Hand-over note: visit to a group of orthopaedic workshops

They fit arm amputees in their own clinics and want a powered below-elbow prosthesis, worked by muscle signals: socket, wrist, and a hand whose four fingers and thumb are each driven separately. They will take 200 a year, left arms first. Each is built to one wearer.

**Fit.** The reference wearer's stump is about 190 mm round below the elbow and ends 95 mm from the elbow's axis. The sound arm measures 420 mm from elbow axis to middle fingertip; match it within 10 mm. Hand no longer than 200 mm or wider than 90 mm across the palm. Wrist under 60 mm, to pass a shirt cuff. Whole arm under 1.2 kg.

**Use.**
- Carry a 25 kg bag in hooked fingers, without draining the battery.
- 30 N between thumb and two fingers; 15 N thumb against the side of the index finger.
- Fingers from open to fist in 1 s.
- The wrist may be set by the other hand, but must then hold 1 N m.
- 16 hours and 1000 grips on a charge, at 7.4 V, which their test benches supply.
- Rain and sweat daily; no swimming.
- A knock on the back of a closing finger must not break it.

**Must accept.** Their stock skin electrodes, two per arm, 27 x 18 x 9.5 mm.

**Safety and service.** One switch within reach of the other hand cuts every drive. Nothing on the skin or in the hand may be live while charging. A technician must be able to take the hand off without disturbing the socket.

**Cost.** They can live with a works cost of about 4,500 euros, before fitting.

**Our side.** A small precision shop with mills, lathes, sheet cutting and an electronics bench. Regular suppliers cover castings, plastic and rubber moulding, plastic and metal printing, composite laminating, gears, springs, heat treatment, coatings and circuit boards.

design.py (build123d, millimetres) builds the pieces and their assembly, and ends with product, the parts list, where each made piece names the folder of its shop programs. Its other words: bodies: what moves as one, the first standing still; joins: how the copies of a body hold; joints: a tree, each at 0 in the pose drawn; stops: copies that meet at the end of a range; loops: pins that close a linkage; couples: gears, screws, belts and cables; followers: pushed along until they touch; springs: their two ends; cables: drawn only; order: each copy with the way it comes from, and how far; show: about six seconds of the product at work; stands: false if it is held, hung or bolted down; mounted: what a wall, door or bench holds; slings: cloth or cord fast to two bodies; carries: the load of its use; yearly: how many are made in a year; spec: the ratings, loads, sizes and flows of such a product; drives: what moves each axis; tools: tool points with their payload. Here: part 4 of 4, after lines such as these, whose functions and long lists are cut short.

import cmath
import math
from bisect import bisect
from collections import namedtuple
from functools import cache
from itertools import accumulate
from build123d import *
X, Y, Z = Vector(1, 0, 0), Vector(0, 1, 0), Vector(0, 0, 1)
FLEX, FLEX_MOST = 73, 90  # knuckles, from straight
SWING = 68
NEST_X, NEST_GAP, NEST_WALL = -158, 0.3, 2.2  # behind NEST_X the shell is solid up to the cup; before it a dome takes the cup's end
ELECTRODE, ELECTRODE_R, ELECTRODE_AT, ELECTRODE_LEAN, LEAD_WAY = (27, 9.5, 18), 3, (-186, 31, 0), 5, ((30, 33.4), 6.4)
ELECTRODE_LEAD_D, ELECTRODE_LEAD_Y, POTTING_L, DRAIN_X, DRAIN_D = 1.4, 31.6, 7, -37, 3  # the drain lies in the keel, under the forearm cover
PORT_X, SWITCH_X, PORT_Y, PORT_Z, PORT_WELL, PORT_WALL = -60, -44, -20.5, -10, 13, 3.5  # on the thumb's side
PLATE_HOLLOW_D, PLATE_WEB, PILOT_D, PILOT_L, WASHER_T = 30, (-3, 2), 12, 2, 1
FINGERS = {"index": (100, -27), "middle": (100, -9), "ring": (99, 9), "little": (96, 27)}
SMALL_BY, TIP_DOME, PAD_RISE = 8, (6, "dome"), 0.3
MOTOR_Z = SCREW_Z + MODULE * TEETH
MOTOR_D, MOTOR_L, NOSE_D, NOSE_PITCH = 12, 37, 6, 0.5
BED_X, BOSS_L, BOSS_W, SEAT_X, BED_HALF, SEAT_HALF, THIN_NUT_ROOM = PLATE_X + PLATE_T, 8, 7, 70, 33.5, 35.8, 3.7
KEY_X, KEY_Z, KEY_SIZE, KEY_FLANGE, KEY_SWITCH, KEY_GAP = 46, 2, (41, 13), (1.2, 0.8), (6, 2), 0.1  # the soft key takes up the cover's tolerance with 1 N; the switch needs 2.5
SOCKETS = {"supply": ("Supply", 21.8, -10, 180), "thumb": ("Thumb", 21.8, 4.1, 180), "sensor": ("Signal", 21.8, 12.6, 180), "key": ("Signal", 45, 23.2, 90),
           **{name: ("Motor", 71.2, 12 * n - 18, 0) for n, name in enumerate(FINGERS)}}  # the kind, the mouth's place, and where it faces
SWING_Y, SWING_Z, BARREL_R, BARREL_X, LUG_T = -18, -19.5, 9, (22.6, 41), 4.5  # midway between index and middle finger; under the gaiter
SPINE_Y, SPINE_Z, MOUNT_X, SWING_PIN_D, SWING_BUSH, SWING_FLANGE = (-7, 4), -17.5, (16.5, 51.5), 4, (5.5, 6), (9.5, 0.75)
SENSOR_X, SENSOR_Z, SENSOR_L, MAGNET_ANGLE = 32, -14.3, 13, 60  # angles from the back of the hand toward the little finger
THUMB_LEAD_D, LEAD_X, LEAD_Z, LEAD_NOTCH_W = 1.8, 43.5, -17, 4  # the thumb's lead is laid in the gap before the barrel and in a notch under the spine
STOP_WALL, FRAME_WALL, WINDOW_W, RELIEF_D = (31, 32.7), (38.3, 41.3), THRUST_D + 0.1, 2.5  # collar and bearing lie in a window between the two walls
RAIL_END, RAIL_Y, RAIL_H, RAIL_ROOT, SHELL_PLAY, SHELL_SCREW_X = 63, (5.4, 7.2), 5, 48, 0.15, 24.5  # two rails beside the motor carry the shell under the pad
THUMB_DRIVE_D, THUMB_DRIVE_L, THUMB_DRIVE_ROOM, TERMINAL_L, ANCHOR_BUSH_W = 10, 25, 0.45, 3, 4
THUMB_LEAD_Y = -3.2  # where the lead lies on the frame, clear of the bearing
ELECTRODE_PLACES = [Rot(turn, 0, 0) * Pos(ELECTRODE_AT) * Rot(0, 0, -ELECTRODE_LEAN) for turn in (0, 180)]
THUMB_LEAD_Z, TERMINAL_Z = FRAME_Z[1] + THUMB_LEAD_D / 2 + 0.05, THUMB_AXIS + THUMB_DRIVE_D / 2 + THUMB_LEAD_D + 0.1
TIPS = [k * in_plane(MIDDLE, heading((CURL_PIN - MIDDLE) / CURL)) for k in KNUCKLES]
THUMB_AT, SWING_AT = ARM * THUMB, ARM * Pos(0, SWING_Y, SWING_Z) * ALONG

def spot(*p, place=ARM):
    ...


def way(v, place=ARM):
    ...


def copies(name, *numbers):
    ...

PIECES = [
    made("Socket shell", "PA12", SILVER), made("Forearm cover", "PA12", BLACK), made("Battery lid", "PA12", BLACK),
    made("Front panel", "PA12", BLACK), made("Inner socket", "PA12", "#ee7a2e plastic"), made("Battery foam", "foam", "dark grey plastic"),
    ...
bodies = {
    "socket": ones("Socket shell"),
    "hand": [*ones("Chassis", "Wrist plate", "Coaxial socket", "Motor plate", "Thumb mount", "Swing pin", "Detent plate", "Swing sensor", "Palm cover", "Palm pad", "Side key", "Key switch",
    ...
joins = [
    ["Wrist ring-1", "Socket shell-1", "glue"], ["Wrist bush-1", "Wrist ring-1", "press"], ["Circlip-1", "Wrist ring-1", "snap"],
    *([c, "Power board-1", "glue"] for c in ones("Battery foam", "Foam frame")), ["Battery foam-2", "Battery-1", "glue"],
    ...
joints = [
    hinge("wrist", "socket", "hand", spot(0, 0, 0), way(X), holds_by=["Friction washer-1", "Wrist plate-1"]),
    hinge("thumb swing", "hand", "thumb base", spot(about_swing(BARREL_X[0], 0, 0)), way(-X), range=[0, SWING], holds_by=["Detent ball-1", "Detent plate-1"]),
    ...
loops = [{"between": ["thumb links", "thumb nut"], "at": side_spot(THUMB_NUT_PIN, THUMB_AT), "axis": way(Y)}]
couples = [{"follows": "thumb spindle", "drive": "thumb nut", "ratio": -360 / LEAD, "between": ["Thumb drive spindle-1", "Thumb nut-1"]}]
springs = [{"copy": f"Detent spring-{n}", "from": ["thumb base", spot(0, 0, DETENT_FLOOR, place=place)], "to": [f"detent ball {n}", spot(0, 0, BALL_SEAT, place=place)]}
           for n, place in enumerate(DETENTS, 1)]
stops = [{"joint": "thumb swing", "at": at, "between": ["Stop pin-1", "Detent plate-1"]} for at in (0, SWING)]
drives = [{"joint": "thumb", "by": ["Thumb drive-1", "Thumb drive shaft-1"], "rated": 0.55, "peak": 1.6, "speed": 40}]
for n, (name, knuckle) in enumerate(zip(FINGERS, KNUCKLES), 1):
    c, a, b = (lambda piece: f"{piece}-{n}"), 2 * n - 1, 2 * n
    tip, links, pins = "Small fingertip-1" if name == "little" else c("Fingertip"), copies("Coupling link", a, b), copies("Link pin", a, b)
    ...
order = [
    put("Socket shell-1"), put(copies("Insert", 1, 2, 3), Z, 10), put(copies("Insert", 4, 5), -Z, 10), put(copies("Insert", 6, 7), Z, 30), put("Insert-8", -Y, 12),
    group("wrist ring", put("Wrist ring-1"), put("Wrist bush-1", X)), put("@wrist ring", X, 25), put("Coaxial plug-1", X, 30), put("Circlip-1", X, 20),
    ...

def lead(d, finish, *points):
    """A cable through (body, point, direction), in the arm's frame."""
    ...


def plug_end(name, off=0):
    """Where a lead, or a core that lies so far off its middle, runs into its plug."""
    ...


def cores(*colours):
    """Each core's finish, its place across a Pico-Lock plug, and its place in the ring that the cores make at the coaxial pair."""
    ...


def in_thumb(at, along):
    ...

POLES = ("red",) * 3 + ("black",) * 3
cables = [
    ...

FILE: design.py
    *(lead(d, finish, ("socket", (x, PORT_Y + 13, PORT_Z), Y), ("socket", (x - 6, -3, z), (-1, 0, -0.6)), ("socket", (-88, y, -22), -X), ("socket", (-94, y, -17.5), Z), ("socket", (-87, y, -13.5), X),
           ("socket", (-76, y, -13.5), X), ("socket", (-71, y, -9), Z), plug_end(name))
      for name, d, finish, x, y, z in (("port", 1.4, "red rubber", PORT_X, -5, -14), ("switch", 1.5, "blue rubber", SWITCH_X, -11, -18))),
    *(lead(ELECTRODE_LEAD_D, "grey rubber", ("socket", spot(ELECTRODE[0] / 2, 2, 0, place=place), way(X, place)), *(("socket", (x, side * ELECTRODE_LEAD_Y, 0), X) for x in (NEST_X - POTTING_L, NEST_X)),
           ("socket", (-135, side * 26, -7), (1, -side * 0.2, -0.3)), ("socket", (-112, side * 19, -13), (1, -side * 0.3, -0.3)), ("socket", (-105, side * 13, -17), (0, -side, -0.5)),
           ("socket", (-114, side * 9, -19), -X), ("socket", (-128.5, side * 13, -11), Z), plug_end(name))
      for side, place, name in zip((1, -1), ELECTRODE_PLACES, ("inner electrode", "outer electrode"))),
    *(lead(1.1, finish, ("hand", X * (PLATE_WEB[1] + PILOT_L) + ring, X), ("hand", (12.5, -5 - off * 0.8, 9), (0.1, -0.5, 1)), plug_end("supply", off)) for finish, off, ring in cores(*POLES, "white", "grey")),
    *(lead(0.8, "white rubber", ("hand", (BED_X + MOTOR_L, y, MOTOR_Z + 1.5), X), ("hand", (78.3, (y + SOCKETS[name][2]) / 2, 15.3), (0, SOCKETS[name][2] - y, 7)), plug_end(name))
      for name, (_, y) in FINGERS.items()),
    lead(THUMB_LEAD_D, "black rubber", in_thumb((FRAME_WALL[1] + THUMB_DRIVE_L - TERMINAL_L, 0, TERMINAL_Z - THUMB_LEAD_D / 2), -X),
         in_thumb((RAIL_ROOT + 6, 0, TERMINAL_Z - THUMB_LEAD_D / 2), -X), *(in_thumb((x, THUMB_LEAD_Y, THUMB_LEAD_Z), -X) for x in (FRAME_WALL[1] + 1, 19)),
         ("thumb base", (44, SWING_Y - 6, -39), (-0.2, -0.2, 1)), ("thumb base", (LEAD_X, SWING_Y + 2, -29), (0, 1, 0.7)),
         ("hand", (LEAD_X, SPINE_Y[0], LEAD_Z - 4.5), (0, 1, 0.5)), ("hand", (LEAD_X, SPINE_Y[1], LEAD_Z - 1.5), Y), ("hand", (36, 12, -18.5), -X), ("hand", (21, 8.5, -18), -X),
         ("hand", (11.5, 7.5, -8), Z), ("hand", (12.5, 5.5, 12), Z), plug_end("thumb")),
    lead(1, "grey rubber", ("hand", (SENSOR_X, SPINE_Y[1], SENSOR_Z), Y), ("hand", (27, 10, -14.5), -X), ("hand", (17, 10, -14.5), -X), ("hand", (12, 10, -8), Z),
         ("hand", (13, 11.5, 12), Z), plug_end("sensor")),
    lead(0.8, "grey rubber", ("hand", (KEY_X, BED_HALF + 0.8, KEY_Z + KEY_SWITCH[0] / 2), Z), ("hand", (KEY_X, 33.3, 13.5), (0, -0.4, 1)), plug_end("key"))]

grip = lambda flex, *names: {f"{name} knuckle": flex - FLEX for name in names or FINGERS}
product = {
    "name": "Below-elbow myoelectric prosthesis with a five-motor hand",
    "yearly": 200,
    "pieces": {name: piece for entry in PIECES for name, piece in entry.items()},
    "bodies": bodies, "joins": joins, "joints": joints, "loops": loops, "couples": couples, "springs": springs, "drives": drives, "cables": cables, "order": order,
    "followers": [{"joint": f"detent {n}", "between": [f"Detent ball-{n}", "Detent plate-1"], "toward": -1} for n in (1, 2)], "stops": stops,
    "slings": [["Gaiter-1", "thumb base", "thumb"]],
    "tools": [{"on": "Chassis-1", "at": spot(95, 0, -20), "payload_kg": 25},
              # what the motors move while they run, an estimate: 1 kg across the four finger pads, and half of it on the thumb's
              *({"on": f"Finger pad-{n}", "at": spot(38 - shorter, 0, -7, place=tip), "payload_kg": 0.25} for n, (tip, shorter) in enumerate(zip(TIPS, (0, 0, 0, SMALL_BY)), 1)),
              {"on": "Thumb pad-1", "at": spot(72, 0, -0.5, place=THUMB_AT), "payload_kg": 0.5}],
    "carries": [{"on": copies("First segment", 1, 2, 3, 4), "newtons": 245, "way": way(X)}],  # 25 kg in the hook grip
    "show": [{"move": {**grip(0), "thumb": -15}, "seconds": 1},  # open
             {"move": {**grip(54, "index", "middle"), **grip(80, "ring", "little"), "thumb": 20}, "seconds": 1},  # tripod grip
             {"move": {**grip(10), "thumb": -10, "thumb swing": SWING, "wrist": -60}, "seconds": 1.2},
             {"move": {**grip(85, "middle", "ring", "little"), **grip(0, "index"), "thumb": 10}, "seconds": 1},  # pointing
             {"move": {**grip(65, "index"), "thumb": 39}, "seconds": 1},  # key grip
             {"move": {"thumb": -10}, "seconds": 1.3},  # letting go
             {"move": {**grip(FLEX), "thumb": 0, "thumb swing": 0, "wrist": 0}, "seconds": 1.2}],
    "stands": False, "mounted": ["Inner socket-1"],  # worn on the limb
    "spec": {"grams": 1100, "volts": 7.4, "run_hours": 16}}
